Kick-off: inspection ROV for dam, harbour and tank crews

Our customers run their own fleets and pay for their own repairs. Their divers are costly, and their present small vehicles lose position in murky water. We will build a battery-powered, tethered inspection ROV with a camera, an imaging sonar and Doppler logs. Plan on 600 a year.

What it has to do:
- Dive to 200 m in fresh or sea water, IP68.
- Move in any direction, hold any attitude, and make 1 m/s ahead.
- Run 2.5 hours of slow inspection per charge. Crews fly to site, so no battery may exceed the airlines' 100 Wh. Batteries are changed on a wet deck, without tools and without restarting the vehicle.
- Give at least 8,000 lm, and a scale in the picture for measuring cracks.
- Carry instruments in two places, up to 1.5 kg in air each, supplied with 11 to 24 V at 5 A. They are changed without tools, and each brings its own float.
- Take the fleets' present tether: 4.6 mm, rated 1,275 N. It must be able to haul a snagged vehicle out.
- Survive being lifted by whatever the crew can reach, thrusters and sonar included: 80 N.
- Never sink when power fails in fresh water, at any depth, whichever instruments are fitted.
- Stop all thrust within 2 seconds of losing the link.

Limits with sonar and logs fitted: 480 mm long without the tether, 380 mm wide, 330 mm high, 9.5 kg.

Repair: a crew member changes a damaged propeller on site in ten minutes with hand tools. Any thruster, lamp or battery is replaced without opening dry electronics.

Cost: aim for a works cost of 7,000 euros without the sonar head. Processes and suppliers are open.

**Design reasoning**

**1. What the depth and the deck ask for**

At 200 m the water presses with 2 MPa. On deck the worst loads are 1,275 N from the tether and 80 N on any duct or on the sonar. I budget 7.75 kg: 6.5 for the bare vehicle and 1.25 for instruments.

**2. Dry in one tube, wet everywhere else**

A sealed outer shell would save a housing. Even if it were round, with a 100 mm radius and a 2.5 mm wall, it would carry 2·100/2.5 = 80 MPa, and PC-ABS yields near 55. So the shells flood, and the electronics sit in a 6061 tube of 94 mm bore and 180 mm length. Its thinnest wall is 2 mm:
- Hoop stress: 2·98/(2·2) = 49 MPa.
- Buckling: 2.42·69,000·(2/96)^2.5/(0.93·1.81) ≈ 6.2 MPa, three times the load.

Two radial O-rings seal each end cap.

**3. Six motions from six thrusters**

Reversible fixed thrusters must number at least six to control six motions. Eight would add redundancy, but also a third more motors, drivers and leads, against the cost aim.

The front pair pushes upward and leans 27° inboard. The rear pair leans 45° outboard and 22° forward, out from under the middle pair's jets. The opposite leans separate sway from roll and yaw. The middle pair drives ahead, its jets turned 14° inboard and 8° down.

**4. Motors that may get wet**

A dry motor needs a shaft seal against 20 bar, six per vehicle, and the operator would pay for each worn one. I flood a potted outrunner instead and run its 4 mm stainless shaft in polymer sleeves that water lubricates. All six motors are alike and drive directly.

The propeller is 65.6 mm across with 45 mm pitch. For an estimated 25 N it needs about 25·0.045/2π = 0.18 N m before blade drag. The motor gives 0.20 rated and 0.21 peak, at 8.8 A, so the margin is thin. If blade drag uses it up, the pitch must come down. The lens-shaped blade section pushes alike both ways.

**5. A crew that lifts by the ducts**

Each duct stands on a pylon and a bent 5052 bracket, 3.42 mm thick. One bend gives each compound angle, and a bracket bent on deck is replaced alone, where a moulded seat would cost the operator a shell.

The middle pylon is the longest. Lifted at the duct's axis it puts 80·cos 34°·70/(2·10.5) = 221 N on each of its two screws, and the pull along the pylon adds 22 N. That sets its 21 mm flange, its double web and the 3.5 mm screws under its bracket.

**6. Batteries changed on a wet deck**

Batteries in the hull would mean opening its seals at every change. One pack for the whole dive would hold 138 Wh, over the airline limit. Two outside packs hold 4·3.6·4.8 = 69 Wh each. Four cells in series give 14.4 V, which suits the instruments without a converter.

Each pack slides 22 mm onto wet-mating pins and is held by a sprung catch. Each has its own ideal diode, so one can be changed while the other carries the vehicle.

Six motors at 8.8 A would draw 53 A. The controller holds each pack to 20 A and throttles the thrusters.

**7. A tether that pulls on metal**

The pull passes from a 316 anchor through an M6 rod into the rear cap: 1,275/20.1 = 63 MPa in the rod. Four M3 screws join cap and tube, 319 N each. The plastic tail stops the anchor turning and takes its side load.

**8. Weighing almost nothing**

Seven floats of 0.29 g/cm³ foam fill the spare room in shells, sonar housing and pack noses. Two more are glued to the pod. It weighs 90 g in water, which takes at least 90/(1 − 0.29) = 127 cm³, and they hold 138. They sit fore and aft of it, as the packs need the room beside it, and leave 24 mm under the keel for the fingers on its ring. In sea water up to seven weights on the front trim seat leave only 53.5 − 7·1.52 − 2.2 − 28 = 13 mm behind the pod, so the ring must then be turned from the front. The front trim weight is reached with the pod off. The foam crushes at 6 MPa. The housings of pod and sensor bar are polycarbonate, because aluminium there would need more foam.

**9. Instruments that come off by hand**

Sonar above and log pod below share one mount: an M60 × 1.5 ring turned by hand, a dowel that enters first, and a blind-mating plug. The bar above the camera holds the forward log and two lasers 100 mm apart, which give the scale. A socket in the belly supplies 5 A to a larger instrument below.

**10. Heat and leads**

The motor drivers lie on pads under an aluminium tray. Its rolled cheeks press graphite-faced pads on the tube's bore, so the water cools them.

Every outside lead meets the hull in a wet plug: motors, packs and tether at the rear, lamps and instruments at the front. The upper shell's leads are long enough to plug in while it is held 100 mm up.

**Making it, 600 a year**
- Shells, fascia, sonar housing and pack cups: moulded PC-ABS with draft. The cost aim decides for moulds over printing or hand lay-up. Many of the side holes are drilled afterwards, which saves slides.
- Ducts, guards and cages: moulded PA6-GF30. The duct's sections are widest at one plane, where the mould parts; a slide forms the pylon's bores.
- Floats: foamed in closed moulds and coated.
- Tail cones and pack noses: moulded PC. Pack plugs: milled, the front one from 6061, the contact plug from PC. Keyhole plates and trim weights: laser-cut 316.
- Propellers: forged 6061, blades milled to thin edges.
- Tube, caps and motor housings: turned 6061, anodised. Camera and lamp housings: milled.
- Pod housing: turned PC. Bar housing: milled PC. Their walls are too thick to mould well.
- Brackets, tray and heat bridge: laser-cut and bent 5052.
- Pack tubes: extruded 6063, with milled ends for the seals.
- Mounts: turned acetal. Shafts, studs and anchor: turned 316.
- Bought: motor cores, cells, camera module, LEDs, sonar head, transducers, connectors, seals and screws.

**Assembly and service**
1. Build the six thrusters, two packs and two lamps as units.
2. Stack the boards on the tray, screw it to the rear cap and slide it into the tube. Plug in the front leads, close the front cap with the camera on it, test under vacuum, and add tie rod and anchor.
3. Fit pack cups and floats to the lower shell, lower the hull in, and screw it from below.
4. Add lamps, fascia and thrusters, and plug their leads in.
5. Plug in the upper shell's leads and screw it on, then fit the front motors' cans.
6. Lock on sonar and pod, join the tether, slide in the packs, pin on their catches and trim in a tank.

A propeller comes off after three guard screws and one M4 nut.

**Check against the brief**
- Depth 200 m, IP68: by calculation the tube buckles at three times the pressure; the whole vehicle to be tested. The packs, whose flat walls bend, and the camera, lamps, pod and bar bear the same 2 MPa and must be worked out before release. Corrosion in sea water, where stainless screws and rod sit in aluminium, isn't shown either: it needs a salt-water test, and anodes if the aluminium pits.
- Any direction and attitude: six independent thrusters; to be tested. Buoyancy acts only some 6 mm above the mass, as the pod's floats, about 100 mm below, take 98·100/8,440 = 1 mm, so the thrusters must hold pitch.
- 1 m/s: to be tested. The middle pair gives an estimated 2·25·cos 14°·cos 8° = 48 N.
- 2.5 hours: missed with full light throughout, otherwise to be tested. It allows 138/2.5 = 55 W on average. Instruments, camera and data link take about 33 W, so the lamps, 72 W together, can burn for only part of the dive. Burning throughout, they cut it to 138/105 = 1.3 hours before any thrust. The controller dims their converters, so that light and thrust stay within 55 − 33 = 22 W. Full light throughout takes over 105·2.5 = 263 Wh. Two more packs would leave only 4·69 − 263 = 13 Wh for thrust and converter losses, so it takes at least three spares, changed on deck: does the buyer need it?
- Batteries: met, 69 Wh each where 100 are allowed, changed by hand with the vehicle live.
- Light and scale: the LEDs give 2 × 5,000 lm, and what leaves the glass is to be tested; lasers 100 mm apart give the scale, but 0.1° between their beams shifts it by 1,000·tan 0.1° = 1.7 mm at 1 m, so they must be set parallel as they are glued in, and measured.
- Instruments: changed by hand, met; turning the pod's ring from the front alone, with the weights for sea water on, is to be tested. Both mounts supply 14.4 V nominal through connectors rated 5 A; the full current is to be tested. An emptying pack must be cut off while the mounts still get 11 V, so above 11/4 = 2.75 V a cell. 1.5 kg on each mount to be tested. Own float: met by the sonar, which adds 175 − 115 = 60 g of lift. The pod's floats lift 138·(1 − 0.29) = 98 g and it weighs 90 g in water; as only 8 g remain, on estimated weights, it must be weighed there and its floats enlarged if it sinks.
- Tether: rod and cap screws calculated; the pull to be tested. If a snagged vehicle is pulled from the side, the full 1,275 N and more can bear on the plastic tail, as the eye stands out behind it. The tail must be worked out for that and stiffened if it is too weak.
- Lifting: missed so far, as only the middle duct's screws are worked out, and for 80 N at its axis. At 8.44 kg the vehicle weighs 83 N, 3.5% over the load given, and a grip on the middle duct's far rim loads the screws half as much again. With 1.5 kg on each mount it comes to some 8.4 − 1.25 + 2·1.5 = 10.2 kg, or 100 N. Every duct's pylon, screws and bracket must be worked out and tested for that at the far rim, or the vehicle may drop. So must the mounts of sonar and pod, and the glue of the pod's floats, as hands reach those too.
- Never sinks: to be tested. With both instruments it displaces 8.59 litres on 8.44 kg, and the foam gives up about 40 g of lift at 200 m, so some 110 g remain. The worst fit is the bare vehicle: it has 115 g at the surface without trim weights, and 115 − 2·17 − 40 = 41 g at 200 m with two 17 g weights on. In fresh water no more than these two may go on, whatever is fitted. Without its floats the pod alone would leave 25 g at the surface, and the vehicle would turn slightly heavy in deep fresh water. The new guards' weight in water comes off the 41 g, so the bare vehicle must be weighed in the tank with them on.
- Thrust stop: the drivers' gate supply drops after one second without the link; to be tested.
- Size: met, 434 × 345 × 299 mm without the tether's eye, within 480 × 380 × 330.
- Mass: met at about 8.4 kg of the 9.5 allowed, though over my own budget.
- Propeller change: to be timed. Packs slide out, and thrusters and lamps unplug outside the hull once the upper shell is off: met.
- Cost: not costed, so the 7,000 euros stay open until parts, moulds and labour are priced for 600 a year. Common motors, no shaft seals and moulded shells serve it.

Trade-offs: the guards are open and do not keep fingers out, so crews must use the motor lock. Hands that lift by the ducts need more: guards with openings to ISO 13857 on every end that has no cage. That need is missed. The blades run some 6 mm behind the guards, so slots may be 4 mm wide at most, and 1.5 mm rings so close block 1.5/5.5 = 27% of the way. The front pair's motor ends need a cage that fits round their fins. Both have to be worked out. They cost thrust, which has to be measured. Motors and lamps may run in air only for seconds. At full power a lamp left on in air can heat its 57 g housing from 20 to 60 °C in 57·0.9·40/36 = 57 s. So a thermistor on each LED's board, which is hotter than the housing, has the lamp switched off at 60 °C, before it can burn a hand; to be tested, in air and in warm water.

The model that follows has neither the closer guards nor mounts proven for lifting, be it at a duct's far rim or by sonar or pod. I hold its release for both, and until the housings and the tail are worked out.

design.py (build123d, millimetres) builds the pieces and their assembly, and ends with product, the parts list, where each made piece names the folder of its shop programs. Its other words: bodies: what moves as one, the first standing still; joins: how the copies of a body hold; joints: a tree, each at 0 in the pose drawn; after: joints that move first; holds_by: the pair that keeps a setting, or hand, or load; stops: copies that meet at the end of a range; springs: their two ends; cables: drawn only; order: each copy with the way it comes from, and how far; show: about six seconds of the product at work; slack: loose by nature, but captive; yearly: how many are made in a year; spec: the ratings, loads, sizes and flows of such a product; drives: what moves each axis; tools: tool points with their payload; balances: it walks, flies, swims or balances. Part 1 of 5:

FILE: design.py
"""X to port, y aft, z up."""
import functools
import math
from bisect import bisect
from collections import namedtuple

from build123d import *


ARC = "arc"  # marks the middle point of an arc in an outline
SIDES = (1, -1)  # port, starboard
DRAFT = 0.03
PITCHES = {2: 0.4, 2.5: 0.45, 3: 0.5, 4: 0.7, 6: 1}

# ---- Body. Rows: y, half width, then the heights above and the depths below the parting at the crown, shoulder and flank
MID = 113  # the shells' parting, and the axis of camera and hull
WALL = 2.5
SHOULDER, FLANK = 0.6, 0.87  # of the half width
BODY = [(-8, 104, 22, 22, 19, 25, 25, 20),
        (10, 110, 29, 27, 21, 33, 30, 22),
        (30, 117, 35, 31, 21, 45, 34, 23),
        (52, 126, 43.5, 35, 21, 54, 36, 25),
        (78, 135, 62, 42, 21, 58, 39, 26),
        (100, 135, 71, 51, 24, 59, 42, 27),
        (130, 121, 76, 57, 31, 59, 46, 30),
        (170, 99, 78, 60, 36, 59, 50, 33),
        (225, 85, 77, 59, 36, 59, 52, 35),
        (270, 80, 72, 55, 34, 59, 52, 37),  # the stern from here on
        (305, 71, 64, 46, 29, 60, 54, 37),
        (345, 55, 54, 40, 25, 60, 41, 20),
        (380, 50, 44, 33, 21, 54, 36, 18),
        (400, 39, 32, 25, 16, 40, 30, 16),
        (416, 14, 14, 11, 7, 14, 11, 7)]
TAIL = 414
FACE = [(0, -3), (30, -2), (52, 2), (82, 15), (114, 31), (140, 48)]  # the fascia's face in plan
SEAM = [(0, 9), (30, 10), (52, 15), (82, 29), (112, 45), (140, 64)]  # its joint with the shells
SEAM_GAP = 0.3
SCOOP_X, SCOOP_R = 80, 39.5  # the bay of each wing duct
KEEL_Z, KEEL_Y, KEEL_W, KEEL_L = 52, 104, 76, 104
SHELL_SCREWS = [(118, 68), (87, 175), (62, 303), (27, 374)]
SADDLES = (135, 235)
DRAINS = [*[(x, 304) for x in (-7, 0, 7)], (-32.5, 113), (32.5, 113)]
FASCIA_TAB = (47, 26, 90)
PILOT, CLEAR = 2.3, 3.3  # for 2.9 tapping screws
BOSS, RIB = 6.4, 1.3
BIG_PILOT, BIG_CLEAR, BIG_BOSS, BIG_CORES = 2.8, 3.9, 8, (22, 18, 23)  # for the 3.5 tapping screws of the middle brackets, which have the longest lever
BELLY_SEAM, SEAM_W, SEAM_DEPTH = 282, 0.8, 0.4
CRADLE_SEAM = (42, 160, 239)  # the seam along each cradle's inner edge: x, and its ends
TEE_Y, TEE_SIZE, TEE_DEPTH, TEES = 247, (16, 2.6), 1.2, ((41, 50), (75.5, 68))  # the T-shaped slots beside each cup's mouth: the x of the bar and of the stem's end
TRIM_SEATS, TRIM_X, TRIM_Z, TRIM_SIZE, TRIM_T, TRIM_STACK = (174, 244), 22, 53.5, (64, 26, 6), 1.52, 1  # the trim weights under the belly
INSERT_D, INSERT_L = 5, 6
LEAD_IN, SPIGOT_L, SPIGOT_PLAY, RING_CORD, RING_GROOVE = 0.7, 7, 0.05, 2, (2.65, 1.5)  # an oval spigot, and the width and depth of its O-ring's groove


def both(points):
    return [(side * x, *rest) for side in SIDES for x, *rest in points]


def around(points):
    """Half an outline, and its mirror image on the way back."""
    return [*points, *[(-x, *rest) for x, *rest in reversed(points)]]


# ---- Thrusters: z runs from the propeller to the motor, x along the pylon
# Each stands on a bent bracket that bears the vehicle's whole weight. The bend's ends, the corners of tab and foot, and the foot's holes are given along the bend and away from it
Thruster = namedtuple("Thruster", "centre axis pylon reach screws foot_z foot_way bend tab foot foot_holes")
WING_LEAN, MIDDLE_TOE, MIDDLE_DIP, MIDDLE_PYLON, REAR_LEAN, REAR_RAKE = 27, 14, 8, 34, 45, 22
sin = lambda degrees: math.sin(math.radians(degrees))
cos = lambda degrees: math.cos(math.radians(degrees))
WING = Thruster((131.3, 120, 110.7), (-sin(WING_LEAN), 0, cos(WING_LEAN)), (-1, 0, 0), 61.5, (17.5, 26), 119, -1,
                (-25, 25), around([(15.5, 10, 0), (7, 31.5, 4)]), around([(33.5, 16, 4), (28, 21.5, 4), (14, 11.5, 6)]), both([(20, 6), (27.5, 16)]))
MIDDLE = Thruster((127, 232, 156), (-sin(MIDDLE_TOE) * cos(MIDDLE_DIP), cos(MIDDLE_TOE) * cos(MIDDLE_DIP), -sin(MIDDLE_DIP)),
                  (-cos(MIDDLE_PYLON), 0, -sin(MIDDLE_PYLON)), 70, (1, 17), 96, 1,
                  (-25, 14), [(14, 18, 3), (0, 24, 5), (-25, 13, 6)], [(21, 14, 8), (20, 27.5, 4), (-20, 13.8, 6)], [(-10, 11.3), (10.5, 11.3), (14.5, 21.5)])
REAR = Thruster((72, 360, 62), (sin(REAR_LEAN) * cos(REAR_RAKE), -sin(REAR_RAKE), cos(REAR_LEAN) * cos(REAR_RAKE)),
                (-1, 0, 0), 55, (1, 17), 84, 1,
                (-14, 14), around([(14, 16, 0), (9, 27, 4)]), around([(14, 9.5, 4), (4, 20.5, 4)]), [(-9, 5.5), (9, 5.5), (0, 16)])
THRUSTERS = (WING, MIDDLE, REAR)
PYLON_END = 13.5  # the solid end that takes the screws
FLANGE_HALF, FLANGE_THICK, GUSSET_L, GUSSET_T = 10.5, 3.4, 20, 3.4  # the middle pylon's flange: lifted by its duct, the vehicle puts 220 N on each screw
LEAD_Z, LEAD_D, COLLAR_D = 9, 4.6, 8  # the lead's way through pylon and strut, on the duct's parting
THROAT = 33.6
DUCT = [(34.9, -20), (34.2, -17), (THROAT, LEAD_Z), (33.9, 18), (34.6, 21), (36.2, 21), (37, 15, ARC), (37.4, LEAD_Z), (36.9, -6, ARC), (36.2, -20)]
WING_DUCT = [(34.9, -20), (34.2, -17), (THROAT, LEAD_Z), (34.3, 36), (36.2, 36), (37.4, 22, ARC), (38, LEAD_Z), (37.2, -15), (36.9, -17.7, ARC), (36.1, -20)]
WING_RIM, WING_RAKE = 26, 12
STRUTS, SPOKES = (0, 120, 240), (60, 180, 300)
CUP_R, CUP_FLOOR, CUP_SEAT, CUP_RIM = 16.3, 3, 5.5, 15
LUG_R, LUG_D, LUG_Z, LUG_TOP = 30.5, 5.4, -17.5, -12.5
SMALL_PILOT, SMALL_CLEAR = 1.8, 2.5  # for 2.2 tapping screws
DUCT_TOP, CAGE_TOP = 21, 44
CAGE_RIBS, CAGE_TIERS = 9, ((18.6, 22), (23.6, 26.4), (28, 33.6))
GUARD_RINGS = (16, 23.5, LUG_R)
MOTOR_SCREWS = [(0, 10), (0, -10)]
CAN_D, CAN_BORE, CAN_Z, CAN_TOP, CAN_THREAD, CAN_PITCH = 32.4, 30.4, 16.5, 62, 30, 0.75
BASE_TOP, TUBE_D, TUBE_TOP, SLEEVE_D = 22, 8, 44, 5.5  # motor's inside
STATOR_D, STATOR_Z, STATOR_TOP, TAIL_R = 22.4, 25, 43, 8.8
ROTOR_D, ROTOR_TOP, ROTOR_SEAT = 27.8, 50, 26
ROTOR_VENTS, ROTOR_VENT_D, ROTOR_VENT_R = 4, 5, 8.5  # holes in the rotor's hub let the air out of its bell, and water to the upper sleeve and the winding
SHAFT_D, SHAFT_Z, SHAFT_TOP, END_PLAY = 4, -3.5, 54, 0.15
THRUST_D, SLEEVE_FLANGE, DOG_FLATS, DOG_L, PIN_Z, DRIVE_PIN = 9.5, 0.75, 6.5, 3, 2.8, 1.5  # the thrust faces, and the dog that drives the propeller
DOG_NECK, NECK_END, STUB_END, STUB_THREAD = 6, -7.5, -22, 9  # the dog's neck round the shaft's end, and its stub for the propeller's nut
PROP_R, PROP_PITCH, PROP_BLADES, PROP_Z, BLADE_HALF, HUB_R, HUB_END, HUB_TOP = 32.8, 45, 3, -5.5, 40, 9.2, -16, 1
BLADE_STATIONS = (6, 9, 12, 16, 21, 26, 30, 33.5)
BLADE_EDGES = (1.5, 1.5, 1, 0.45, 0.3, 0.3, 0.3, 0.3)  # the thickness of the leading and trailing edge at each station
BLADE_STOCK = (0, 0, 0.3, 1, 1.1, 1.1, 1.1, 1.1)  # what the forge leaves on each face for the mill
BRACKET_T, BRACKET_BEND = 3.42, 3.5

# ---- Pressure hull: z runs aft, y down
HULL_D, HULL_BORE, HULL_FRONT, HULL_REAR = 100, 94, 80, 276
CAP_D, CAP_T, CAP_SPIGOT, CAP_BORE = 104, 8, 19, 74
CAP_POCKET, CAP_LUG = 87.5, 10  # the spigot is milled thin between the lugs of its screws and of the tray
CAP_GROOVES, CAP_GROOVE_W, CAP_ROOT = (17.5, 22), 2.65, 91
CAP_SCREW_Z, CAP_SCREW_ANGLES = 12.5, (45, 135, 225, 315)
MOUTH_D, MOUTH_L, MOUTH_CONE = 95.4, 7, 1.8  # the tube's mouths are wider than the O-rings until past the screws' holes
RELIEF_D, RELIEFS = 98, ((111, 194), (216, 245))  # between its seats the tube is turned thin, round a smooth bore; it buckles at three times the rated depth
HULL_FOOT_X = 9.5
PORT_R = 29
REAR_PORTS = [105, 75, 135, 45, 165, 15, 210, 330, 270]  # the motors and the packs, port first, and the tether
FRONT_PORTS = [0, 180, 90, 220, 320, 45, 135]  # two lamps, pod, sonar, bar, depth sensor, vacuum plug
PORT_D, PACK_PORT_D, PACK_PORTS = 8, 10, REAR_PORTS[6:8]
SOCKET_Y, SOCKET_SEAT, NUT_SEAT = 205, 49.3, 46.55
ROD_BOSS, ROD_LENGTH, ROD_GRIP = 8, 135, 8.5
NECK_D = 16

# ---- Electronics
TRAY_Z, TRAY_T, TRAY_W, TRAY_FRONT, TRAY_BEND = 104, 1.52, 91, 109, 1.6
TRAY_REAR = HULL_REAR - CAP_T - CAP_SPIGOT
EAR_X, EAR_W = 41.3, 8.4
TONGUE_X, TONGUE_W, TONGUE_L = 40.5, 4, 6.5  # the tray's front end rests in the front cap
BOARD_T, BOARD_W, BOARD_L, BOARD_Y = 1.6, 74, 132, 178
BOARD_HOLES = [(x, y) for x in (-32.5, 32.5) for y in (-61, 61)]
SPACERS, STANDOFF_D = (5, 15, 11), 4.2
POWER_Z = TRAY_Z + TRAY_T + SPACERS[0]
CONTROL_Z = POWER_Z + BOARD_T + SPACERS[1]
BRIDGE_Z, BRIDGE_T, BRIDGE_BEND, BRIDGE_ARM = CONTROL_Z + BOARD_T + SPACERS[2], 0.91, 1, 7.5  # the heat bridge lies on the video processor and the modem
CHEEK_R, CHEEK_ENDS, CHEEK_TIPS, CHEEK_SPRING = HULL_BORE / 2 - 0.4, (122, 234), (14, -16), 2  # the rolled cheeks of tray and bridge end at these angles, and spring 2 degrees against the bore, at 130 MPa at most
WALL_PAD_T, WALL_PAD_ARC, WALL_PAD_L = 0.5, 18, 110
CONVERTER_PAD, CONVERTER_Y, CHIP_PAD_T = (56, 22, 5.5), -17.7, 1.25  # the first lies under the lamps' converters
DRIVER_W, DRIVER_L, DRIVER_GAP, PAD_T = 28, 64, 1.2, 1.5
DRIVER_HOLES = [(-9.5, -28), (9.5, 28)]
DRIVERS = [(0, 145), (0, 211), (28.5, 145), (-28.5, 145), (28.5, 211), (-28.5, 211)]  # in the order of the thrusters
MOTOR_PLUG_Y, DRIVER_HEADER_Y, WINDOW_Y, WINDOW = -19.5, -10.5, -15, (15, 17, 2)
PIN_PITCH, DRIVER_PINS, STACK_PINS, STACK_HEADER_Y = 2.54, 4, 10, 12
VIDEO_Y, VIDEO_SIZE, VIDEO_CHIP, MODEM_Y, MODEM_SIZE, MODEM_CHIP, MODULE_H = -20, (40, 46), 26, 34, (30, 28), 12, 10.1
VIDEO_WAYS, MODEM_WAYS = (15, 16), (8, 6)  # a module's port and starboard row; the shorter has a plugged way and no pin there, so the module goes in one way only
PACK_AMPS, MOTOR_AMPS = 20, 8.8  # the most that the controller lets a pack give, and a driver a motor take
PLUGS = {"pack": 17, "lamp": 21, "depth": 6, "sonar": -21, "camera": -3.2, "pod": 12.3, "bar": 23.4, "tether": -7, "payload": 12}  # x along the boards' ends
PEG_D, PEG_Y = 3, 4.6 - BOARD_L / 2  # the control board's hole for the peg of the sonar's plug, a Micro-Fit 3.0

# ---- Camera and lamps: z runs aft from the glass
BEZEL_W, BEZEL_H, BEZEL_SIDE_R, BEZEL_RIM, BEZEL_Z = 66, 37, 46, 4, 0.5
FLANGE_W, FLANGE_H, FLANGE_Z = 80, 42, 7
GLASS_Z, CAMERA_Z, CAMERA_FLOOR, CAMERA_BACK = 5, 10, 40, 47
BEZEL_SCREWS = [(x, y) for x in (-35, 35) for y in (-15.5, 15.5)]
CAMERA_EAR = (36, 9, 38)
MODULE_SCREWS = [(-19, 0), (19, 0)]
SEAL_W, SEAL_DEPTH, SEAL_CORD = 2.4, 1.15, 1.5
LAMP_AT, LAMP_TOE = (82, 25), 16
LAMP_W, LAMP_H, LAMP_RIM, LAMP_GLASS, LAMP_FLOOR, LAMP_BACK = 44, 27, 5, 4, 15, 22
LAMP_TAIL_T, LAMP_SCREWS, LAMP_PORT = 5, [(3, 30), (17, 30)], -15
LED_W, LED_T, LED_SCREWS = 20, 1.2, [(-7.5, -7.5), (7.5, 7.5)]

# ---- Sensor bar
BAR_Z, BAR_W, BAR_H, BAR_BACK, BAR_LID = 173, 130, 34, 46, 4.76
BAR_TOE, BAR_DIP, BAR_APEX = 20, 18, -2.7
BEAM_X, LASER_X, LASER_SEAT, LASER_END = 28.5, 50, 22, 31
RING_D, RING_BORE, RING_L, RING_SEAT = 25.5, 21, 6.5, 5
BAR_POCKET = (104, 20, -3.5, 27)  # width, height, centre, floor
BAR_MODULE, BAR_PAD, BAR_PAD_X = (76, 16, 9), (22, 11, 11), -20  # the pad takes the module's heat to the lid
BAR_SCREWS, LID_SCREWS = [(-36, 37), (36, 37)], [(-59.5, 0), (59.5, 0)]

# ---- Payload mounts: z runs out from the shell
TOP_MOUNT, TOP_SEAT, PEDESTAL_D, POD_Y = 105, 192, 62, 108
MOUNT_THREAD, MOUNT_PITCH, MOUNT_T, MOUNT_PILOT, MOUNT_PCR = 60, 1.5, 9, 30, 20
FOOT_FLANGE, FOOT_T, FOOT_D, FOOT_PCR = 56, 3, 46, 16.5
MOUNT_SCREWS, FOOT_SCREWS = (90, 210, 330), (40, 140, 270)  # a foot fits its payload one way only
DOWEL_D, DOWEL_R, DOWEL_L, DOWEL_OUT = 4, 19, 16, 8  # the dowel enters first, then the connector's nose, the pilot and the ring's thread
MOUNT_BACK, RECESS_D, RECESS_Z, MOUNT_SEAL, NOSE_D, NOSE_TIP = -3, 26, 3.5, 50, 7, 1  # the foot's pilot, its O-ring and its connector
MOUNT_PORT_D, SOCKET_MOUTH, KEY_FLAT, NUT_T = 10, 7, 0.5, 3  # a flat on its thread clocks each half of the connector in a D-shaped hole
SONAR_RING, POD_RING = (70, 14.5, 12), (76, 17, 8)  # diameter, top, scallops

# ---- Sonar. Rows: y, width, height, centre
COWL = [(65, 158, 78, 253), (103, 164, 88, 255)]
FAIRING = [COWL[1], (244, 140, 50, 258)]
LAP = 3
HEAD_Z, HEAD_FRONT, HEAD_BACK = 222, 53, 140
HEAD = [(60, 0, 12), (60, 28, 16), (41, 59, 10)]  # half outline: x, height, corner radius
COWL_SCREWS = [(-33, 85), (33, 85)]
SONAR_FLOAT_END, FAIRING_VENTS = 166, (-12, 12)  # the vents in the fairing's tail lie so far above its middle
FLOOD_Y, FLOOD_D = SONAR_FLOAT_END + 4, 6  # a hole at the highest and one at the lowest point of the room behind the float let it flood and drain while level

# ---- Doppler pod
POD_D, POD_BAND, POD_FACE, POD_RISE, POD_TOP, POD_LID, POD_BORE = 98, 90, 44, 13, 29, 4, 76
POD_BEAMS, POD_SCREWS, POD_PCR = (45, 135, 225, 315), (0, 90, 180, 270), 41.5
POD_FLOOR, POD_MODULE, POD_PAD = 7, (28, 28, 9), (17, 6, 7)  # two pads take the module's heat to the lid
POD_FLOAT = (30, 75, 8, 28)  # its ends, from the pod's axis, its underside, clear of the beams, and its top, which leaves fingers room at the lock ring

# ---- Battery packs: z runs aft, y away from the cradle
PACK_AT, PACK_ROLL, PACK_W, PACK_H, PACK_PLAY = (72, 55), 33, 58, 42, 0.5
PACK_BORE, PACK_RIB, SEAT_STOCK = (52, 34, 16), (8, 7, 2.5), 0.5  # the rib takes the stud's blind hole, and both ends are milled out for the plugs
NOSE_Z, PACK_FRONT, PACK_REAR, PLUG_T = 35, 70.5, 243, 6
CUP_Z, CARRIER_Z, CARRIER_BACK, CUP_END, CRADLE_END = 249.5, 259, 270, 287, 289
PINS = [8.5 * k for k in range(-2, 3)]
PIN_D, PIN_OUT, SHANK_D, SHANK_L, CONTACT_D = 3, 11, 4.2, 5, 6.4
CELL_D, CELL_L, CELL_Z = 21.2, 70, (80, 150.4)
CELL_X, STRAP_W, STRAP_T, GUARDIAN = 10.8, 8, 0.2, (17, 62, 3.4, 185)  # the last is the protection board's size and middle
HOLDERS = (86, 139, 156, 209)
STUD_Z, STUD_TRAVEL, PLATE_T, PLATE_SCREWS = 168, 22, 3.04, (131, 182)
STUD_COLLAR, STUD_NECK, STUD_HEAD, STUD_L = 10, 5, 9, 6
STOP_Z = STUD_Z - STUD_TRAVEL - STUD_COLLAR / 2  # the end of the cradle's window stops the collar, with the head clear of the plate
PANEL = (24, 26, 4, 149)  # the sunk panel round the keyhole: width, length, corner radius, middle
CUP_SCREWS, CUP_LEAD, CUP_FORK = [(-3.2, 264.5), (3.2, 264.5)], 276, -12  # the lead's cores part at the fork
CATCH_W, CATCH_H, CATCH_PIVOT, CATCH_Z, CATCH_SPRING, CATCH_SWING = 15, 6.6, (23.6, 205), 161, 169, 3
RAIL_T, RAIL_H = 2.2, 7.4  # the rails stand over the catch, so the ground can't press it
SPRING_D, SPRING_WIRE, SPRING_COILS, SPRING_L, SPRING_FREE, SPRING_SUNK = 8, 0.7, 2.5, 6.6, 11, 1.2  # the thumb frees the pack with 11 N

# ---- Tether
PLUG_Y, PLUG_SEAT, PLUG_WELL, PLUG_TOP = 380, 148, 24, 24
ANCHOR_EYE, EYE_D, ANCHOR_TONGUE, TETHER_D, TETHER_PORT_D = 424, 5.5, 9.4, 4.6, 12
SHACKLE_D, SHACKLE_W, SHACKLE_L = 5, 10, 38  # a long D shackle joins the tether's eye to the anchor: its bar, and its width and length inside
THIMBLE_R, THIMBLE_BORE, THIMBLE_W, EYE_AT, EYE_TILT = 14.6, 19, 7, (12.6, 32), (30, -10)  # the tether's radius round the thimble
GRIP_FROM, GRIP_L, GRIP_PITCH = 34, 24, 5.2  # the clamp on the eye's two legs
ANCHOR_FLATS, FORK_Y = 10, 403  # a fork in the lower shell keeps the anchor from turning


def hole(at, along, d, depth, tap=0, pitch=0, sink=0, ream=False):
    """A hole from its mouth. With tap it is threaded so deep; sink is a countersink's diameter."""
    return dict(at=Vector(at), along=Vector(along).normalized(), d=d, depth=depth, tap=tap, pitch=tap and (pitch or PITCHES[d]), sink=sink, ream=ream)


def polar(radius, angle, z=0):
    return Vector(radius * cos(angle), radius * sin(angle), z)


def frame(origin, z_dir, x_dir=None):
    return Location(Plane(origin, x_dir=x_dir, z_dir=z_dir))


def carried(place, holes):
    """The same holes, seen from the frame in which place is given."""
    return [{**h, "at": point(place, h["at"]), "along": way(place, h["along"])} for h in holes]


def point(place, at):
    return (place * Pos(Vector(at))).position


def way(place, along):
    return point(place, along) - place.position


def seat(h, lift=0):
    """Where a screw's head bears at the mouth of a hole."""
    return frame(h["at"] - h["along"] * lift, -h["along"])


UP, DOWN = Vector(0, 0, 1), Vector(0, 0, -1)
AFT = frame((0, 0, 0), (0, 1, 0), (1, 0, 0))
HULL = Pos(0, 0, MID) * AFT
FRONT_CAP = HULL * Pos(0, 0, HULL_FRONT)
REAR_CAP = HULL * Pos(0, 0, HULL_REAR) * Rot(0, 180, 0)
BAR = Pos(0, 0, BAR_Z) * AFT
SONAR_MOUNT = Pos(0, TOP_MOUNT, TOP_SEAT)
POD_MOUNT = Pos(0, POD_Y, KEEL_Z) * Rot(0, 180, 0)
POD = Pos(0, POD_Y, 0)


def thruster_place(t, side):
    centre, axis, pylon = (Vector(side * x, y, z) for x, y, z in (t.centre, t.axis, t.pylon))
    return frame(centre, axis, pylon - axis * pylon.dot(axis))


def lamp_place(side):
    return frame((side * LAMP_AT[0], LAMP_AT[1], MID), (-side * sin(LAMP_TOE), cos(LAMP_TOE), 0), (side * cos(LAMP_TOE), sin(LAMP_TOE), 0))


def pack_place(side):
    return frame((side * PACK_AT[0], 0, PACK_AT[1]), (0, 1, 0), (cos(PACK_ROLL), 0, side * sin(PACK_ROLL)))


Bracket = namedtuple("Bracket", "place angle flat bend tab foot tab_holes foot_holes")


def bracket_of(t, side):
    """A thruster's bracket, about the corner of its middle line: the foot runs along x, the tab rises at angle from it."""
    duct = thruster_place(t, side)
    normal = way(duct, (1, 0, 0))
    pad = point(duct, (t.reach + BRACKET_T / 2, 0, LEAD_Z))
    slope = UP - normal * normal.Z
    corner = pad + slope * ((t.foot_z + BRACKET_T / 2 - pad.Z) / slope.Z)
    foot, tab = Vector(normal.X, normal.Y, 0).normalized() * t.foot_way, (pad - corner).normalized()
    place = frame(corner, UP if tab.Z > 0 else DOWN, foot)
    angle = foot.get_angle(tab)
    flat = (BRACKET_BEND + BRACKET_T / 2) / math.tan(math.radians(angle / 2))
    spots = [point(place.inverse() * duct, (t.reach + BRACKET_T / 2, 0, z)) for z in (LEAD_Z, *t.screws)]
    laid = lambda points: [(flat + away, side * along, *radius) for along, away, *radius in points]
    edge = lambda corners: laid([(t.bend[0], 0, 0), (t.bend[1], 0, 0), *corners])
    return Bracket(place, angle, flat, sorted(side * y for y in t.bend), edge(t.tab), edge(t.foot), [(math.hypot(p.X, p.Z), p.Y) for p in spots], laid(t.foot_holes))


# ---- Holes that are drilled, in each piece's own frame
BASE_HOLES = [*[hole((x, y, CUP_SEAT), UP, 2.5, 9, tap=6.5) for x, y in MOTOR_SCREWS], hole((TAIL_R, 0, BASE_TOP), DOWN, LEAD_D, 8), hole((-TAIL_R, 0, BASE_TOP), DOWN, 3, 18)]
ROTOR_HUB_HOLES = [hole(polar(ROTOR_VENT_R, 360 * k / ROTOR_VENTS, ROTOR_TOP + 1), DOWN, ROTOR_VENT_D, 5) for k in range(ROTOR_VENTS)]
SHAFT_HOLES = [hole((SHAFT_D / 2, 0, PIN_Z), (-1, 0, 0), DRIVE_PIN + 0.05, 6)]
DOG_HOLES = [hole((THRUST_D / 2, 0, PIN_Z), (-1, 0, 0), DRIVE_PIN, 11)]
DOG_BORE = hole((0, 0, CUP_SEAT), DOWN, SHAFT_D, CUP_SEAT - SHAFT_Z + 1, ream=True)
PROP_HOLES = [hole((0, 0, HUB_TOP), DOWN, DOG_NECK + 0.2, HUB_TOP - NECK_END + 0.3), hole((0, 0, HUB_TOP), DOWN, SHAFT_D, 20, ream=True)]
TUBE_HOLES = [hole(polar(HULL_D / 2, a, z), -polar(1, a), 3.4, 6, sink=6.9) for z in (HULL_FRONT + CAP_SCREW_Z, HULL_REAR - CAP_SCREW_Z) for a in CAP_SCREW_ANGLES]
SOCKET_HOLE = hole((0, SOCKET_SEAT, SOCKET_Y), (0, -1, 0), 8.1, 5)
CAP_SIDE_HOLES = [*[hole(polar(MOUTH_D / 2, a, CAP_SCREW_Z), -polar(1, a), 3, 8.2, tap=6.7) for a in CAP_SCREW_ANGLES],
                  *[hole((s * HULL_FOOT_X, HULL_D / 2, CAP_T / 2), (0, -1, 0), 4, 11, tap=8) for s in SIDES]]
FRONT_PORT_HOLES, REAR_PORT_HOLES = ([hole(polar(PORT_R, a), UP, PACK_PORT_D if a in PACK_PORTS else PORT_D, CAP_T + 3, tap=CAP_T + 2, pitch=1) for a in ports] for ports in (FRONT_PORTS, REAR_PORTS))
ROD_HOLE = hole((0, 0, -ROD_BOSS), UP, 6, 12, tap=10)
TRAY_EAR_HOLES = [hole((s * EAR_X, 0, CAP_T + CAP_SPIGOT), DOWN, 3, 8.5, tap=6) for s in SIDES]
TONGUE_HOLES = [hole((s * TONGUE_X, MID - TRAY_Z - TRAY_T / 2, CAP_T + CAP_SPIGOT), DOWN, TONGUE_W + 0.6, TONGUE_L - 1, sink=TONGUE_W + 2) for s in SIDES]
BEZEL_HOLES = [hole((x, y, FLANGE_Z), UP, 3.4, 5, sink=6.9) for x, y in BEZEL_SCREWS]
CAMERA_HOLES = [*[hole((x, y, CAMERA_Z), UP, 3, 9.5, tap=8.5) for x, y in BEZEL_SCREWS], *[hole((x, y, CAMERA_FLOOR), UP, 2, 5.2, tap=4.2) for x, y in MODULE_SCREWS]]
CAMERA_EAR_HOLES = [hole((s * CAMERA_EAR[0], CAMERA_EAR[1] - 5, CAMERA_EAR[2]), (0, 1, 0), CLEAR, 7) for s in SIDES]
LED_HOLES = [hole((x, y, LAMP_FLOOR), UP, 2, 5.5, tap=4.5) for x, y in LED_SCREWS]
LAMP_PORT_HOLE = hole((LAMP_PORT, 0, LAMP_BACK), DOWN, 8, 10, tap=9, pitch=1)
LAMP_TAIL_HOLES = [hole((x, -LAMP_TAIL_T / 2, z), (0, 1, 0), CLEAR, 7) for x, z in LAMP_SCREWS]
BAR_BEAMS = [frame((s * BEAM_X, 0, BAR_APEX + BEAM_X * math.tan(math.radians(BAR_TOE))), (-s * sin(BAR_TOE), 0, cos(BAR_TOE)), (0, 1, 0)) for s in SIDES]
BAR_BEAMS.append(frame((0, 2, 4), (0, -sin(BAR_DIP), cos(BAR_DIP)), (1, 0, 0)))
BAR_LID_HOLES = [hole((x, y, BAR_BACK), DOWN, 3, 9, tap=6.5) for x, y in LID_SCREWS]
BAR_FOOT_HOLES = [hole((x, BAR_H / 2, z), (0, -1, 0), 3, 7.4, tap=6.4) for x, z in BAR_SCREWS]
LID_HOLES = [hole((x, y, BAR_BACK + BAR_LID), DOWN, 3.4, 6.5, sink=6.9) for x, y in LID_SCREWS]
LID_PORT_HOLE = hole((0, BAR_POCKET[2], BAR_BACK + BAR_LID), DOWN, PORT_D, 8, tap=7, pitch=1)
MOUNT_HOLES = [hole(polar(MOUNT_PCR, a, MOUNT_T - 3.2), DOWN, CLEAR, 9) for a in MOUNT_SCREWS]
DOWEL_HOLE = hole((DOWEL_R, 0, MOUNT_T), DOWN, DOWEL_D - 0.1, 11)  # a press fit in acetal for the ISO 2338 dowel
POD_SEATS = [Rot(0, 0, a) * frame(((POD_D + POD_FACE) / 4, 0, POD_RISE / 2), (-POD_RISE, 0, (POD_D - POD_FACE) / 2), (0, 1, 0)) for a in POD_BEAMS]
POD_HOLES = [hole(polar(POD_PCR, a, POD_TOP), DOWN, 2.5, 9, tap=7) for a in POD_SCREWS]
POD_LID_HOLES = [*[hole(polar(POD_PCR, a, POD_TOP + POD_LID), DOWN, 2.9, 6) for a in POD_SCREWS],
                 *[hole(polar(FOOT_PCR, a, POD_TOP + POD_LID), DOWN, 3, 8.2, tap=6.5) for a in FOOT_SCREWS]]
COWL_HOLES = [hole((x, -212.4, y), (0, -1, 0), 3.4, 5, sink=6.9) for x, y in COWL_SCREWS]
STUD_HOLE = hole((0, -PACK_H / 2, STUD_Z), (0, 1, 0), 4, STUD_L + 2.2, tap=STUD_L + 1.1)
PIVOT_HOLE = hole((CATCH_W / 2 + RAIL_T + 0.2, *CATCH_PIVOT), (-1, 0, 0), 2, CATCH_W + 7)
SPRING_SEAT = hole((0, PACK_H / 2, CATCH_SPRING), (0, -1, 0), SPRING_D + 0.4, SPRING_SUNK)
CRADLE_Y = -PACK_H / 2 - PACK_PLAY
PLATE_HOLES = [hole((0, CRADLE_Y, z), (0, -1, 0), 3.4, 4, sink=6.9) for z in PLATE_SCREWS]
CUP_SCREW_HOLES = [hole((x, CRADLE_Y - WALL, z), (0, 1, 0), 3.4, 6.5) for x, z in CUP_SCREWS]
CRADLE_HOLES = [*CUP_SCREW_HOLES, hole((0, CRADLE_Y - WALL, CUP_LEAD), (0, 1, 0), 13, 4)]  # the pack lead's plug passes the last
CUP_HOLES = [*CUP_SCREW_HOLES, hole((0, CRADLE_Y - WALL, CUP_LEAD), (0, 1, 0), 7, 7.5), *[hole((s * PACK_W / 2, 0, CUP_Z + 6), (-s, 0, 0), 5, 4) for s in SIDES]]  # the last two drain it
CARRIER_HOLES = [hole((x, -PACK_H / 2 + WALL + 0.2, z), (0, 1, 0), 3, 10, tap=7.5) for x, z in CUP_SCREWS]
FASCIA_HOLES = [hole((s * FASCIA_TAB[0], FASCIA_TAB[1], FASCIA_TAB[2] + WALL), DOWN, CLEAR, 4) for s in SIDES]
HOOD_HOLES = [hole((0, BAR_BACK + BAR_LID, BAR_Z - BAR_POCKET[2]), (0, 1, 0), 16, 5)]
ANCHOR_HOLES = [hole((s * ANCHOR_TONGUE / 2, 0, ANCHOR_EYE), (-s, 0, 0), EYE_D, ANCHOR_TONGUE / 2 + 0.5, sink=EYE_D + 1) for s in SIDES]


# ---- Sketches and features that many pieces share
def outline(points, plane=Plane.XZ):
    """The face inside points; a point marked ARC lies on an arc between its neighbours."""
    edges = []
    for k, (a, b) in enumerate(zip(points, [*points[1:], points[0]])):
        if len(b) == 3:
            edges.append(Edge.make_three_point_arc(a, b[:2], points[(k + 2) % len(points)]))
        elif len(a) == 2:
            edges.append(Edge.make_line(a, b))
    return plane * Face(Wire(edges))


def rounded(points, plane=Plane.XY):
    """The face inside points (u, v, corner radius)."""
    face = outline([p[:2] for p in points], Plane.XY)
    for u, v, radius in points:
        if radius:
            face = face.fillet_2d(radius, [face.vertices().sort_by_distance((u, v, 0))[0]])
    return plane * face


def slab(width, height, radius, place=Pos()):
    with BuildSketch() as sketch:
        RectangleRounded(width, height, radius)
    return place * sketch.face()


def oval(width, height, place=Pos()):
    with BuildSketch() as sketch:
        SlotOverall(width, height)
    return place * sketch.face()


def disc(d, place=Pos()):
    return place * Face(Wire.make_circle(d / 2))


def prism(face, z0, z1):
    return Solid.extrude(Pos(0, 0, z0) * face, (0, 0, z1 - z0))


def blend(*faces, ruled=True):
    return Solid.make_loft([f.outer_wire() for f in faces], ruled)


def post(x, y, z0, z1, d, taper=0.0):
    """A round post from z0, where it is d across, to z1; it widens by taper a side."""
    plane = Plane((x, y, z0), z_dir=UP if z1 > z0 else DOWN)
    height = abs(z1 - z0)
    return Solid.make_cone(d / 2, d / 2 + taper * height, height, plane) if taper else Solid.make_cylinder(d / 2, height, plane)


def turn(points, mode=Mode.ADD):
    revolve(outline(points), Axis.Z, mode=mode)


def cut(solids):
    add(solids, mode=Mode.SUBTRACT)


def drill(holes):
    drills = []
    for h in holes:
        radius, core = h["d"] / 2, (h["d"] - h["pitch"]) / 2
        mouth = [(h["sink"] / 2, -0.6), (h["sink"] / 2, 0), (radius, h["sink"] / 2 - radius)] if h["sink"] else [(radius, -0.6)]
        thread = [(radius, h["tap"]), (core, h["tap"])] if h["tap"] else []
        section = outline([(0, -0.6), *mouth, *thread, (core, h["depth"]), (0, h["depth"] + 0.6 * core)])
        drills.append(frame(h["at"], h["along"]) * Solid.revolve(section, 360, Axis.Z))
    if drills:
        cut(drills)


def sunk(h):
    """A flat-bottomed hole."""
    return frame(h["at"], h["along"]) * post(0, 0, -0.6, h["depth"], h["d"])


def keyed(d, play=0.0):
    """A circle with a flat, which clocks a connector."""
    return disc(d + 2 * play) - slab(d, d, 0.5, Pos(d - KEY_FLAT + play / 2, 0))


def bevel(section, z, inward, size=LEAD_IN):
    """The lead-in at a pocket's mouth; section(inset) is the pocket's outline."""
    return blend(Pos(0, 0, z) * section(-size), Pos(0, 0, z + inward * size) * section(0))


def spigot(section, middle):
    """A spigot for the pocket section(0), with an O-ring's groove halfway along."""
    width, depth = RING_GROOVE
    return prism(section(SPIGOT_PLAY), middle - SPIGOT_L / 2, middle + SPIGOT_L / 2) - prism(section(-1) - section(depth), middle - width / 2, middle + width / 2)


# ---- The body's skin
def row_at(y):
    """The body's row at y, on curves through the given rows that never overshoot them."""
    k = min(max(bisect([r[0] for r in BODY], y) - 1, 0), len(BODY) - 2)
    rate = lambda i, c: (BODY[i + 1][c] - BODY[i][c]) / (BODY[i + 1][0] - BODY[i][0])

    def slope(i, c):
        p, q = rate(max(i - 1, 0), c), rate(min(i, len(BODY) - 2), c)
        return 2 * p * q / (p + q) if p * q > 0 else 0

    h = BODY[k + 1][0] - BODY[k][0]
    t = (y - BODY[k][0]) / h
    return [(1 + 2 * t) * (1 - t) ** 2 * BODY[k][c] + t * (1 - t) ** 2 * h * slope(k, c) + t * t * (3 - 2 * t) * BODY[k + 1][c] + t * t * (t - 1) * h * slope(k + 1, c)
            for c in range(1, 8)]


def skin_point(y, angle, side, inset=0.0):
    """A point of the upper (side 1) or lower skin, from the port rim at 0 degrees to the starboard rim at 180, inset inside it."""
    if inset:
        across = skin_point(y, angle + 0.1, side) - skin_point(y, angle - 0.1, side)
        normal = (skin_point(y + 4, angle, side) - skin_point(y - 4, angle, side)).cross(across).normalized() * side
        shift = Vector(normal.X, 0, normal.Z) * (inset / (1 - normal.Y ** 2))
        return skin_point(y, angle, side) - Vector(shift.X, 0, shift.Z * (0 < angle < 180))
    half, *heights = row_at(y)
    knots = (0, SHOULDER ** 2, FLANK ** 2)
    fullness = sum(h / math.sqrt(1 - k) * math.prod((cos(angle) ** 2 - j) / (k - j) for j in knots if j != k)
                   for k, h in zip(knots, heights[:3] if side > 0 else heights[3:]))
    rise = sin(angle) * fullness
    return Vector((half - DRAFT * rise) * cos(angle), y, MID + side * rise)


def stations(first, last):
    count = round((last - first) / 13)
    return [first + (last - first) * k / count for k in range(count + 1)]


@functools.cache
def skin(side, inset=0.0):
    """The upper or lower half of the body; an inset one reaches 2 past the parting."""
    sections = []
    for y in stations(BODY[0][0], BODY[-1][0]):
        points = [skin_point(y, angle, side, inset) for angle in range(0, 181, 10)]
        ways = [(skin_point(y, a + 0.1, side) - skin_point(y, a - 0.1, side)).normalized() * (q - p).length for a, p, q in ((0, *points[:2]), (180, *points[-2:]))]
        past = [p - UP * 2 * side for p in (points[-1], points[0])] if inset else []
        corners = [points[-1], *past, points[0]]
        sections.append(Wire([Edge.make_spline(points, ways, parameters=list(range(len(points))), scale=False), *map(Edge.make_line, corners, corners[1:])]))
    return Solid.make_loft(sections)


@functools.cache
def nose(inset=0.0):
    """The front of the body, upper and lower halves in one."""
    sections = []
    for y in stations(BODY[0][0], SEAM[-1][1] + 6):
        points = [skin_point(y, a, side, inset) for side, angles in ((-1, range(90, 0, -10)), (1, range(0, 180, 10)), (-1, range(180, 90, -10))) for a in angles]
        ring = Edge.make_spline(points, periodic=True, parameters=list(range(len(points) + 1)))
        sections.append(Wire([ring.trim(0, 0.5), ring.trim(0.5, 1)]))
    return Solid.make_loft(sections)


def ahead(curve, shift, z0, z1, lean=0.0):
    """All that lies ahead of a curve in plan, moved aft by shift; it leans aft from the parting."""
    line = [Vector(x, y + shift + lean * (z0 - MID), z0) for x, y in sorted(set(both(curve)))]
    corners = [line[-1], Vector(line[-1].X, -40, z0), Vector(line[0].X, -40, z0), line[0]]
    return Solid.extrude(Face(Wire([Edge.make_spline(line), *map(Edge.make_line, corners, corners[1:])])), (0, lean * (z1 - z0), z1 - z0))


def shell_ends(half):
    """What trims a shell at the fascia and at the tail."""
    tail = outline([(TAIL + 5 * DRAFT, MID - 5 * half), (TAIL - 40 * DRAFT, MID + 40 * half), (TAIL + 30, MID + 40 * half), (TAIL + 30, MID - 5 * half)], Plane.YZ.offset(-40))
    return [ahead(SEAM, 0, MID - 12 * half, MID + 70 * half, DRAFT * half), Solid.extrude(tail, (80, 0, 0))]


def scoops(half, grow=0.0):
    """The bays of the wing ducts, which widen away from the parting."""
    def bay(side, rise):
        radius = SCOOP_R + grow + rise * (0.08 if half > 0 else DRAFT)
        return oval(2 * radius + 80, 2 * radius, Pos(side * (SCOOP_X + SCOOP_R + 40), WING.centre[1], MID + half * rise))
    return [blend(bay(side, -5), bay(side, 85)) for side in SIDES]


def pylon_notches(half):
    """The notches, as solids to cut, where the pylons pass the shell's wall at the parting."""
    rise = {1: (7.5, 24, 0), -1: (26, 0, 35)}[half]
    notches = []
    for side in SIDES:
        for t, out, width, height in zip(THRUSTERS, (51, 51, 43), (10.5, 28, 25), rise):
            duct = thruster_place(t, side)
            at, along = point(duct, (out, 0, LEAD_Z)), way(duct, (1, 0, 0))
            place = frame((at.X, at.Y, MID), UP * half, (along.X, along.Y, 0))
            if height:
                notches.append(blend(slab(22, width + 0.1, 2, place * Pos(0, 0, -1)), slab(22 - 0.08 * height, width - 0.04 * height, 1.6, place * Pos(0, 0, height))))
    return notches


def hood(inset=0.0):
    """The fairing behind the sensor bar, and the plinth under it."""
    front = BAR_BACK + BAR_LID + 0.2 + inset

    def section(y, half, top, lean):
        corner, low = BAR_H / 2 - inset, 132 + inset
        points = [(half + 2 - inset, low, 0), (half - inset, top - inset, corner), (inset - half, top - inset, corner), (inset - half - 2, low, 0)]
        return rounded([(x, z - BAR_Z + BAR_H / 2, r) for x, z, r in points], Plane((0, y, BAR_Z - BAR_H / 2), x_dir=(1, 0, 0), z_dir=(0, -1, lean)))
    cowl = blend(section(front, 63.5, 189, DRAFT), section(118 - inset, 46, 178, 0))
    plinth = [slab(98 + 2 * grow - 2 * inset, 40 + 2 * grow - 2 * inset, 10 + grow - inset, Pos(0, 48, z)) for z, grow in ((BAR_Z - BAR_H / 2 - inset, 0), (130 + inset, 6))]
    return [cowl, blend(*plinth)]


def upper_body(inset=0.0):
    """The upper shell's outside, or the room that lies inset inside it."""
    with BuildPart() as body:
        add(skin(1, inset))
        add(hood(inset))
        add(post(0, TOP_MOUNT, TOP_SEAT - inset, 150, PEDESTAL_D - 2 * inset, DRAFT))
        cut([*scoops(1, inset), post(0, PLUG_Y, PLUG_SEAT - inset, 170, PLUG_WELL + 2 * inset, 0.15)])
    return body.solid()


def upper_windows():
    return [*shell_ends(1), post(0, TOP_MOUNT, TOP_SEAT + 2, TOP_SEAT - 4, MOUNT_PILOT), post(0, PLUG_Y, PLUG_SEAT + 2, PLUG_SEAT - 4, TETHER_PORT_D + 0.3),
            *[post(h["at"].X, h["at"].Y, TOP_SEAT + 2, TOP_SEAT - 9.5, PILOT) for h in carried(SONAR_MOUNT, MOUNT_HOLES)],
            *[post(x, y, BAR_Z - BAR_H / 2 + 2, BAR_Z - BAR_H / 2 - 4, 3.4) for x, y in BAR_SCREWS]]


def make_upper_shell(drilled=True):
    with BuildPart() as room:
        add(upper_body(WALL))
        cut([post(x, y, MID, MID + 70, BOSS, 0.012) for x, y in both(SHELL_SCREWS)])
        cut([post(h["at"].X, h["at"].Y, TOP_SEAT - 11.5, TOP_SEAT, BOSS, DRAFT) for h in carried(SONAR_MOUNT, MOUNT_HOLES)])
    with BuildPart() as shell:
        add(upper_body())
        cut(room.part)
        cut([post(x, y, MID - 1, min(MID + 22, skin_point(y, math.degrees(math.acos((abs(x) + 1) / row_at(y)[0])), 1, WALL).Z - 0.5), PILOT + 0.1, -0.01) for x, y in both(SHELL_SCREWS)])
        cut(pylon_notches(1))
        cut(upper_windows())
        drill(HOOD_HOLES * drilled)
    return shell.part


def lower_body(inset=0.0):
    """The lower shell's outside, or the room that lies inset inside it."""
    keel = [oval(KEEL_L + 2 * (grow - inset), KEEL_W + 2 * (grow - inset), Pos(0, KEEL_Y, z + inset) * Rot(0, 0, 90)) for z, grow in ((KEEL_Z, 0), (KEEL_Z + 26, 14))]
    chin = [oval(90 - 2 * inset + grow, 56 - 2 * inset + grow, Pos(0, y, z + inset)) for y, z, grow in ((70, KEEL_Z + 3, -22), (44, KEEL_Z + 27, 2))]
    play = 2 * (PACK_PLAY + inset)
    cradles = [pack_place(side) * prism(oval(PACK_W + play, PACK_H + play), 0, CRADLE_END + 10) for side in SIDES]
    end = Solid.make_box(400, 60, 120, Plane((-200, CRADLE_END + inset + 2, 0), x_dir=(1, 0, 0), z_dir=(0, -DRAFT, 1)))
    with BuildPart() as body:
        add(skin(-1, inset))
        add([blend(*keel), blend(*chin)])
        cut([cradle - end for cradle in cradles])
        cut(scoops(-1, inset))
    return body.solid()


def foot_posts(*thrusters):
    """The tops of the bosses under these thrusters' brackets."""
    return [point(b.place, (x, y, 0)) - UP * BRACKET_T / 2 for s in SIDES for t in thrusters for b in [bracket_of(t, s)] for x, y in b.foot_holes]


def lower_posts():
    """The tops of the bosses that carry camera, lamps, fascia, and the wing and rear brackets."""
    tops = [point(HULL, (s * CAMERA_EAR[0], *CAMERA_EAR[1:])) for s in SIDES]
    tops += [Vector(point(lamp_place(s), (x, 0, z))) - UP * LAMP_TAIL_T / 2 for s in SIDES for x, z in LAMP_SCREWS]
    return tops + [Vector(p) for p in both([FASCIA_TAB])] + foot_posts(WING, REAR)


def lower_ribs():
    """The ribs that tie the brackets' bosses to each other and to the shell's side."""
    def rib(start, finish, top):
        place = frame(((start.X + finish.X) / 2, (start.Y + finish.Y) / 2, 0), UP, finish - start)
        return blend(*(slab((finish - start).length, RIB + 0.018 * (top - z), 0.4, place * Pos(0, 0, z)) for z in (top, 50)))

    ribs = []
    for side in SIDES:
        for t in THRUSTERS:
            b = bracket_of(t, side)
            bosses = [point(b.place, (x, y, 0)) for x, y in b.foot_holes]
            if t is WING:
                bay = Vector(side * (SCOOP_X + SCOOP_R), t.centre[1], b.place.position.Z)
                ribs += [rib(boss, boss + (bay - boss).normalized() * 16, MID - 3) for boss in bosses]
            else:
                ribs += [*[rib(boss, boss - way(b.place, (34, 0, 0)), t.foot_z - 0.5) for boss in bosses[:2]], rib(*bosses[1:], t.foot_z - 1)]
    return ribs


HULL_FEET = both([(HULL_FOOT_X, HULL_FRONT + CAP_T / 2), (HULL_FOOT_X, HULL_REAR - CAP_T / 2)])
HULL_SEAT = MID - HULL_D / 2
TRIM_POSTS = [(x, y) for y in TRIM_SEATS for x in (TRIM_X, -TRIM_X)]
BAY_HOLES = [h for side in SIDES for h in carried(pack_place(side), PLATE_HOLES + CRADLE_HOLES)]


def well(x, y, floor, d, taper, bore, through):
    """A screw's well in the lower shell, and the hole through its floor."""
    section = outline([(0, 45), (d / 2 + taper * (floor - 45), 45), (d / 2, floor), (bore / 2, floor), (bore / 2, floor + through), (0, floor + through)])
    return Pos(x, y) * Rot(0, 0, 45) * Solid.revolve(section, 360, Axis.Z)


def drains():
    return [Solid.extrude_taper(oval(23, 4, Pos(x, y, 50) * Rot(0, 0, 90)), (0, 0, 24), 1.2) for x, y in DRAINS]


def lower_windows():
    """Screw wells, drains, the payload socket's dish and the windows of the keyhole plates."""
    solids = [*shell_ends(-1), post(0, POD_Y, KEEL_Z - 2, KEEL_Z + 4, MOUNT_PILOT), post(0, SOCKET_Y, HULL_SEAT - 1.5, 45, 15, 0.9)]
    solids += [post(h["at"].X, h["at"].Y, KEEL_Z - 2, KEEL_Z + 8, PILOT) for h in carried(POD_MOUNT, MOUNT_HOLES)]
    for x, y in both(SHELL_SCREWS):
        solids.append(well(x, y, MID - 3, 6.4, 0.012, CLEAR, 3.5))
    for x, y in HULL_FEET:
        solids.append(well(x, y, HULL_SEAT - 4, 8.2, DRAFT, 4.5, 4.5))
    solids += drains()
    solids += [post(x, y, TRIM_Z - 1, TRIM_Z + 10, INSERT_D) for x, y in TRIM_POSTS]
    for side in SIDES:
        solids.append(cradle_cut(side, STUD_COLLAR + 1.9, STUD_Z + 7.5 - STOP_Z, STUD_COLLAR / 2, (STOP_Z + STUD_Z + 7.5) / 2, 3))  # its slanted walls guide the collar
    return solids


def cradle_cut(side, width, length, radius, middle, reach):
    """An outline on a cradle's wall, drawn out along the mould's pull."""
    face = slab(width, length, radius, pack_place(side) * Pos(0, CRADLE_Y - WALL / 2, middle) * Rot(90, 0, 0))
    return Solid.extrude(Pos(0, 0, -reach) * face, (0, 0, 2 * reach))

def belly_marks():
    """The seams across the belly and along the cradles, the sunk panel round each keyhole, and the slots beside the cups."""
    def seam(points, across):
        line = [p + UP * SEAM_DEPTH for p in points]
        corners = [line[-1], line[-1] - UP * 20, line[0] - UP * 20, line[0]]
        return Solid.extrude(Face(Wire([Edge.make_spline(line), *map(Edge.make_line, corners, corners[1:])])), across)

    def under(x, y):
        angle = 60
        for _ in range(4):
            angle = math.degrees(math.acos(x / skin_point(y, angle, -1).X * cos(angle)))
        return Vector(x, y, skin_point(y, angle, -1).Z)

    x, front, rear = CRADLE_SEAM
    seams = [seam([skin_point(BELLY_SEAM, angle, -1) for angle in range(50, 131, 10)], (0, SEAM_W, 0)),
             *[seam([under(side * x, y) for y in stations(front, rear)], (side * SEAM_W, 0, 0)) for side in SIDES]]
    play, (length, width) = 2 * (PACK_PLAY + SEAM_DEPTH), TEE_SIZE
    panels = [cradle_cut(side, *PANEL, 6) & pack_place(side) * prism(oval(PACK_W + play, PACK_H + play), 0, CRADLE_END) for side in SIDES]
    tees = [slab(width, length, 1, Pos(side * bar, TEE_Y)) + slab(abs(bar - stem), width, 1, Pos(side * (bar + stem) / 2, TEE_Y)) for side in SIDES for bar, stem in TEES]
    inside = lower_body(TEE_DEPTH)
    return [*seams, *panels, *[prism(tee.face(), 45, 100) - inside for tee in tees]]


def fork(z0, z1, half):
    """A length of the rib that stands round the anchor's flats."""
    return blend(*(slab(2 * half - DRAFT * (z - MID), WALL - 0.018 * (z - MID), 0.5, Pos(0, FORK_Y, z)) for z in (z0, z1)))


def make_lower_shell(drilled=True):
    saddles = [blend(*(slab(76, 1.6 + grow, 0.5, Pos(0, y, z)) for z, grow in ((80, 0), (50, 0.7)))) - HULL * post(0, 0, y - 5, y + 5, RELIEF_D + 0.2) for y in SADDLES]
    with BuildPart() as room:
        add(lower_body(WALL))
        cut([post(x, y, min(z, MID - 2), 50, BOSS + 0.5 * (z > MID), 0.012) for x, y, z in lower_posts()])
        cut([post(*top, 50, BIG_BOSS, 0.012) for top in foot_posts(MIDDLE)])
        cut([*lower_ribs(), fork(MID - 2, 80, 30)])
        cut([post(x, y, TRIM_Z + 8.5, 50, 10, DRAFT) for x, y in TRIM_POSTS])
        cut([post(x, y, MID + 2, 50, 10.4, 0.012) for x, y in both(SHELL_SCREWS)])
        cut([post(x, y, HULL_SEAT, 50, 12, DRAFT) for x, y in HULL_FEET])
        cut([post(h["at"].X, h["at"].Y, KEEL_Z + 9.8, 50, BOSS, DRAFT) for h in carried(POD_MOUNT, MOUNT_HOLES)])
        cut([post(0, SOCKET_Y, HULL_SEAT - 1.6, 50, 21, 0.9), *saddles])
    with BuildPart() as shell:
        add(lower_body())
        cut(room.part)
        add([post(*top, MID - 2, BOSS, 0.012) for top in lower_posts() if top.Z > MID])
        add([post(x, y, MID + 1.5, MID, 10.412, 0.012) - post(x, y, MID, MID + 2, BOSS + 0.3, DRAFT) for x, y in both(SHELL_SCREWS)])
        cut([post(*top, top.Z - (8 if top.Z < FASCIA_TAB[2] + 0.5 else 12), PILOT + 0.1, -0.01) for top in lower_posts()])
        cut([post(*top, top.Z - depth, BIG_PILOT + 0.1, -0.008) for top, depth in zip(foot_posts(MIDDLE), 2 * BIG_CORES)])  # cored down to the wall
        add([fork(MID - 2.5, MID + 5, 13), *[post(x, y, TRIM_Z, TRIM_Z + 3.2, 10, DRAFT) for x, y in TRIM_POSTS]])
        cut(Solid.make_box(ANCHOR_FLATS + 0.2, 10, 20, Plane((-ANCHOR_FLATS / 2 - 0.1, FORK_Y - 5, MID - 6.5))))
        cut(pylon_notches(-1))
        cut(lower_windows())
        cut(belly_marks())
        drill(BAY_HOLES * drilled)
    return shell.part


def barrel(inset, corner, place=Pos()):
    """The camera window's outline: straight above and below, bowed at the sides."""
    with BuildSketch() as sketch:
        Rectangle(BEZEL_W + 2, BEZEL_H - 2 * inset)
        for side in SIDES:
            with Locations((side * (BEZEL_W / 2 - BEZEL_SIDE_R), 0)):
                Circle(BEZEL_SIDE_R - inset, mode=Mode.INTERSECT)
        fillet([v for v in sketch.vertices() if abs(v.Y) > 1], corner)
    return place * sketch.face()


def fascia_dishes(grow=0.0):
    """The dishes round camera and lamps."""
    dishes = [HULL * blend(slab(70 + 2 * grow, 39 + 2 * grow, 12 + grow, Pos(0, 0, 3.5 + grow)), slab(100 + 2 * grow, 45 + 2 * grow, 22 + grow, Pos(0, 0, -4)))]
    for side in SIDES:
        floor = oval(LAMP_W + 7 + 2 * grow, LAMP_H + 7 + 2 * grow, Pos(0, 0, grow - WALL - 0.2))
        dishes.append(lamp_place(side) * blend(floor, oval(76 + 2 * grow, 43 + 2 * grow, Pos(-4, 0, -14))))
    return dishes


def fascia_windows():
    lamps = [Solid.extrude(Pos(0, -6, 0) * lamp_place(side) * oval(LAMP_W, LAMP_H, Pos(0, 0, -1.5)), (0, 9, 0)) for side in SIDES]
    return [HULL * prism(barrel(-0.3, 6.3), 0, 8), *lamps]


def fascia_room(inset):
    with BuildPart() as room:
        add(nose(inset))
        cut(ahead(FACE, inset * 1.1, 40, 190))
        cut(fascia_dishes(inset))
    return room.solids().sort_by(SortBy.VOLUME)[-1]


def fascia_back():
    """All that lies behind the fascia's rim."""
    return Solid.make_box(270, 120, 130, Plane((-135, -30, 50))).cut(*(ahead(SEAM, -SEAM_GAP, MID, MID + 70 * half, DRAFT * half) for half in SIDES)).solid()


def make_fascia(drilled=True):
    x, y, z = FASCIA_TAB
    tab = blend(slab(10, WALL + 0.6, 0.5), slab(8.6, WALL, 0.5, Pos(0, 0, y + 4.5)))
    tabs = [Pos(s * x, 0, z + WALL / 2 + 0.07) * AFT * tab - ahead(FACE, WALL / 2, 40, 190) for s in SIDES]
    with BuildPart() as fascia:
        add(nose())
        cut(ahead(FACE, 0, 40, 190))
        rim = fascia.faces().sort_by_distance((0, FACE[0][1], MID))[0].outer_wire()
        fillet(rim.edges(), 2.2)
        cut(fascia_dishes())
        cut(fascia_room(WALL))
        cut(fascia_back())
        cut(fascia_windows())
        add(tabs)
        drill(FASCIA_HOLES * drilled)
    return fascia.part


# ---- Floats: with the sealed housings they displace the vehicle's own weight
FOAM_DENSITY = 0.29  # g/cm3; rigid closed-cell buoyancy foam for 300 m, sealed with a coat: it crushes at 6 MPa, three times the water's pressure at 200 m
FLOAT_Z, FLOAT_TOP, FLOAT_REAR, FLOAT_W, FLOAT_INSET = MID + 0.5, MID - 0.5, 409, 224, WALL + 0.15  # the main float's underside, and the top of those in the lower shell
BROW_FRONT, BELLY_TOP = 19, 84  # water runs along the hull above the belly float
CHIN, BELLY, STERN = [(12, 100, FLOAT_W), (88, 132, 128)], [(138, 318, 98), (238, 259, 132), (289, 317, 132)], [(353, 398.5, 100)]  # their blocks: front, rear, width
SKIRTS = [(70, 173.5, 37, 39, 85), (70, 195, 35, 22, 103.5), (73.5, 270, 30, 44, 87), (66, 301, 34, 46, 85, 23), (0, 337, 37, 31, 91)]  # they hang from the main float into the lower shell
HULL_ROOM = [(0, 40), (11, 40), (11, 61), (38.5, 62), (38.5, 78), (52.8, 78.5), (52.8, 89), (50.8, 90), (50.8, 266), (52.8, 267), (52.8, 277), (36, 277.5), (36, 296), (4.5, 296.5), (4.5, 420), (0, 420)]


def tapered(x, y, width, length, z0, z1, lean=DRAFT):
    """A block from z0, where it has its size, to z1; it narrows by lean a side."""
    shrink, radius = lean * abs(z1 - z0), min(5, 0.4 * width, 0.4 * length)
    return blend(slab(width, length, radius, Pos(x, y, z0)), slab(width - 2 * shrink, length - 2 * shrink, radius - shrink, Pos(x, y, z1)))


def paired(level, blocks, below=0):
    """Blocks on both sides: x, y, the width and length at a float's parting, how far up or down, and perhaps a turn. They may start so far below the parting."""
    sided = {(side * x, y, width, length, z, side * sum(angle)) for side in SIDES for x, y, width, length, z, *angle in blocks}
    grow = 2 * DRAFT * below
    return [Pos(x, y) * Rot(0, 0, angle) * tapered(0, 0, width + grow, length + grow, level - below, z) for x, y, width, length, z, angle in sorted(sided)]


def hull_room():
    """Room for the hull, its neck, its tie rod and the plugs at both its ends."""
    return HULL * Solid.revolve(outline(HULL_ROOM), 360, Axis.Z)
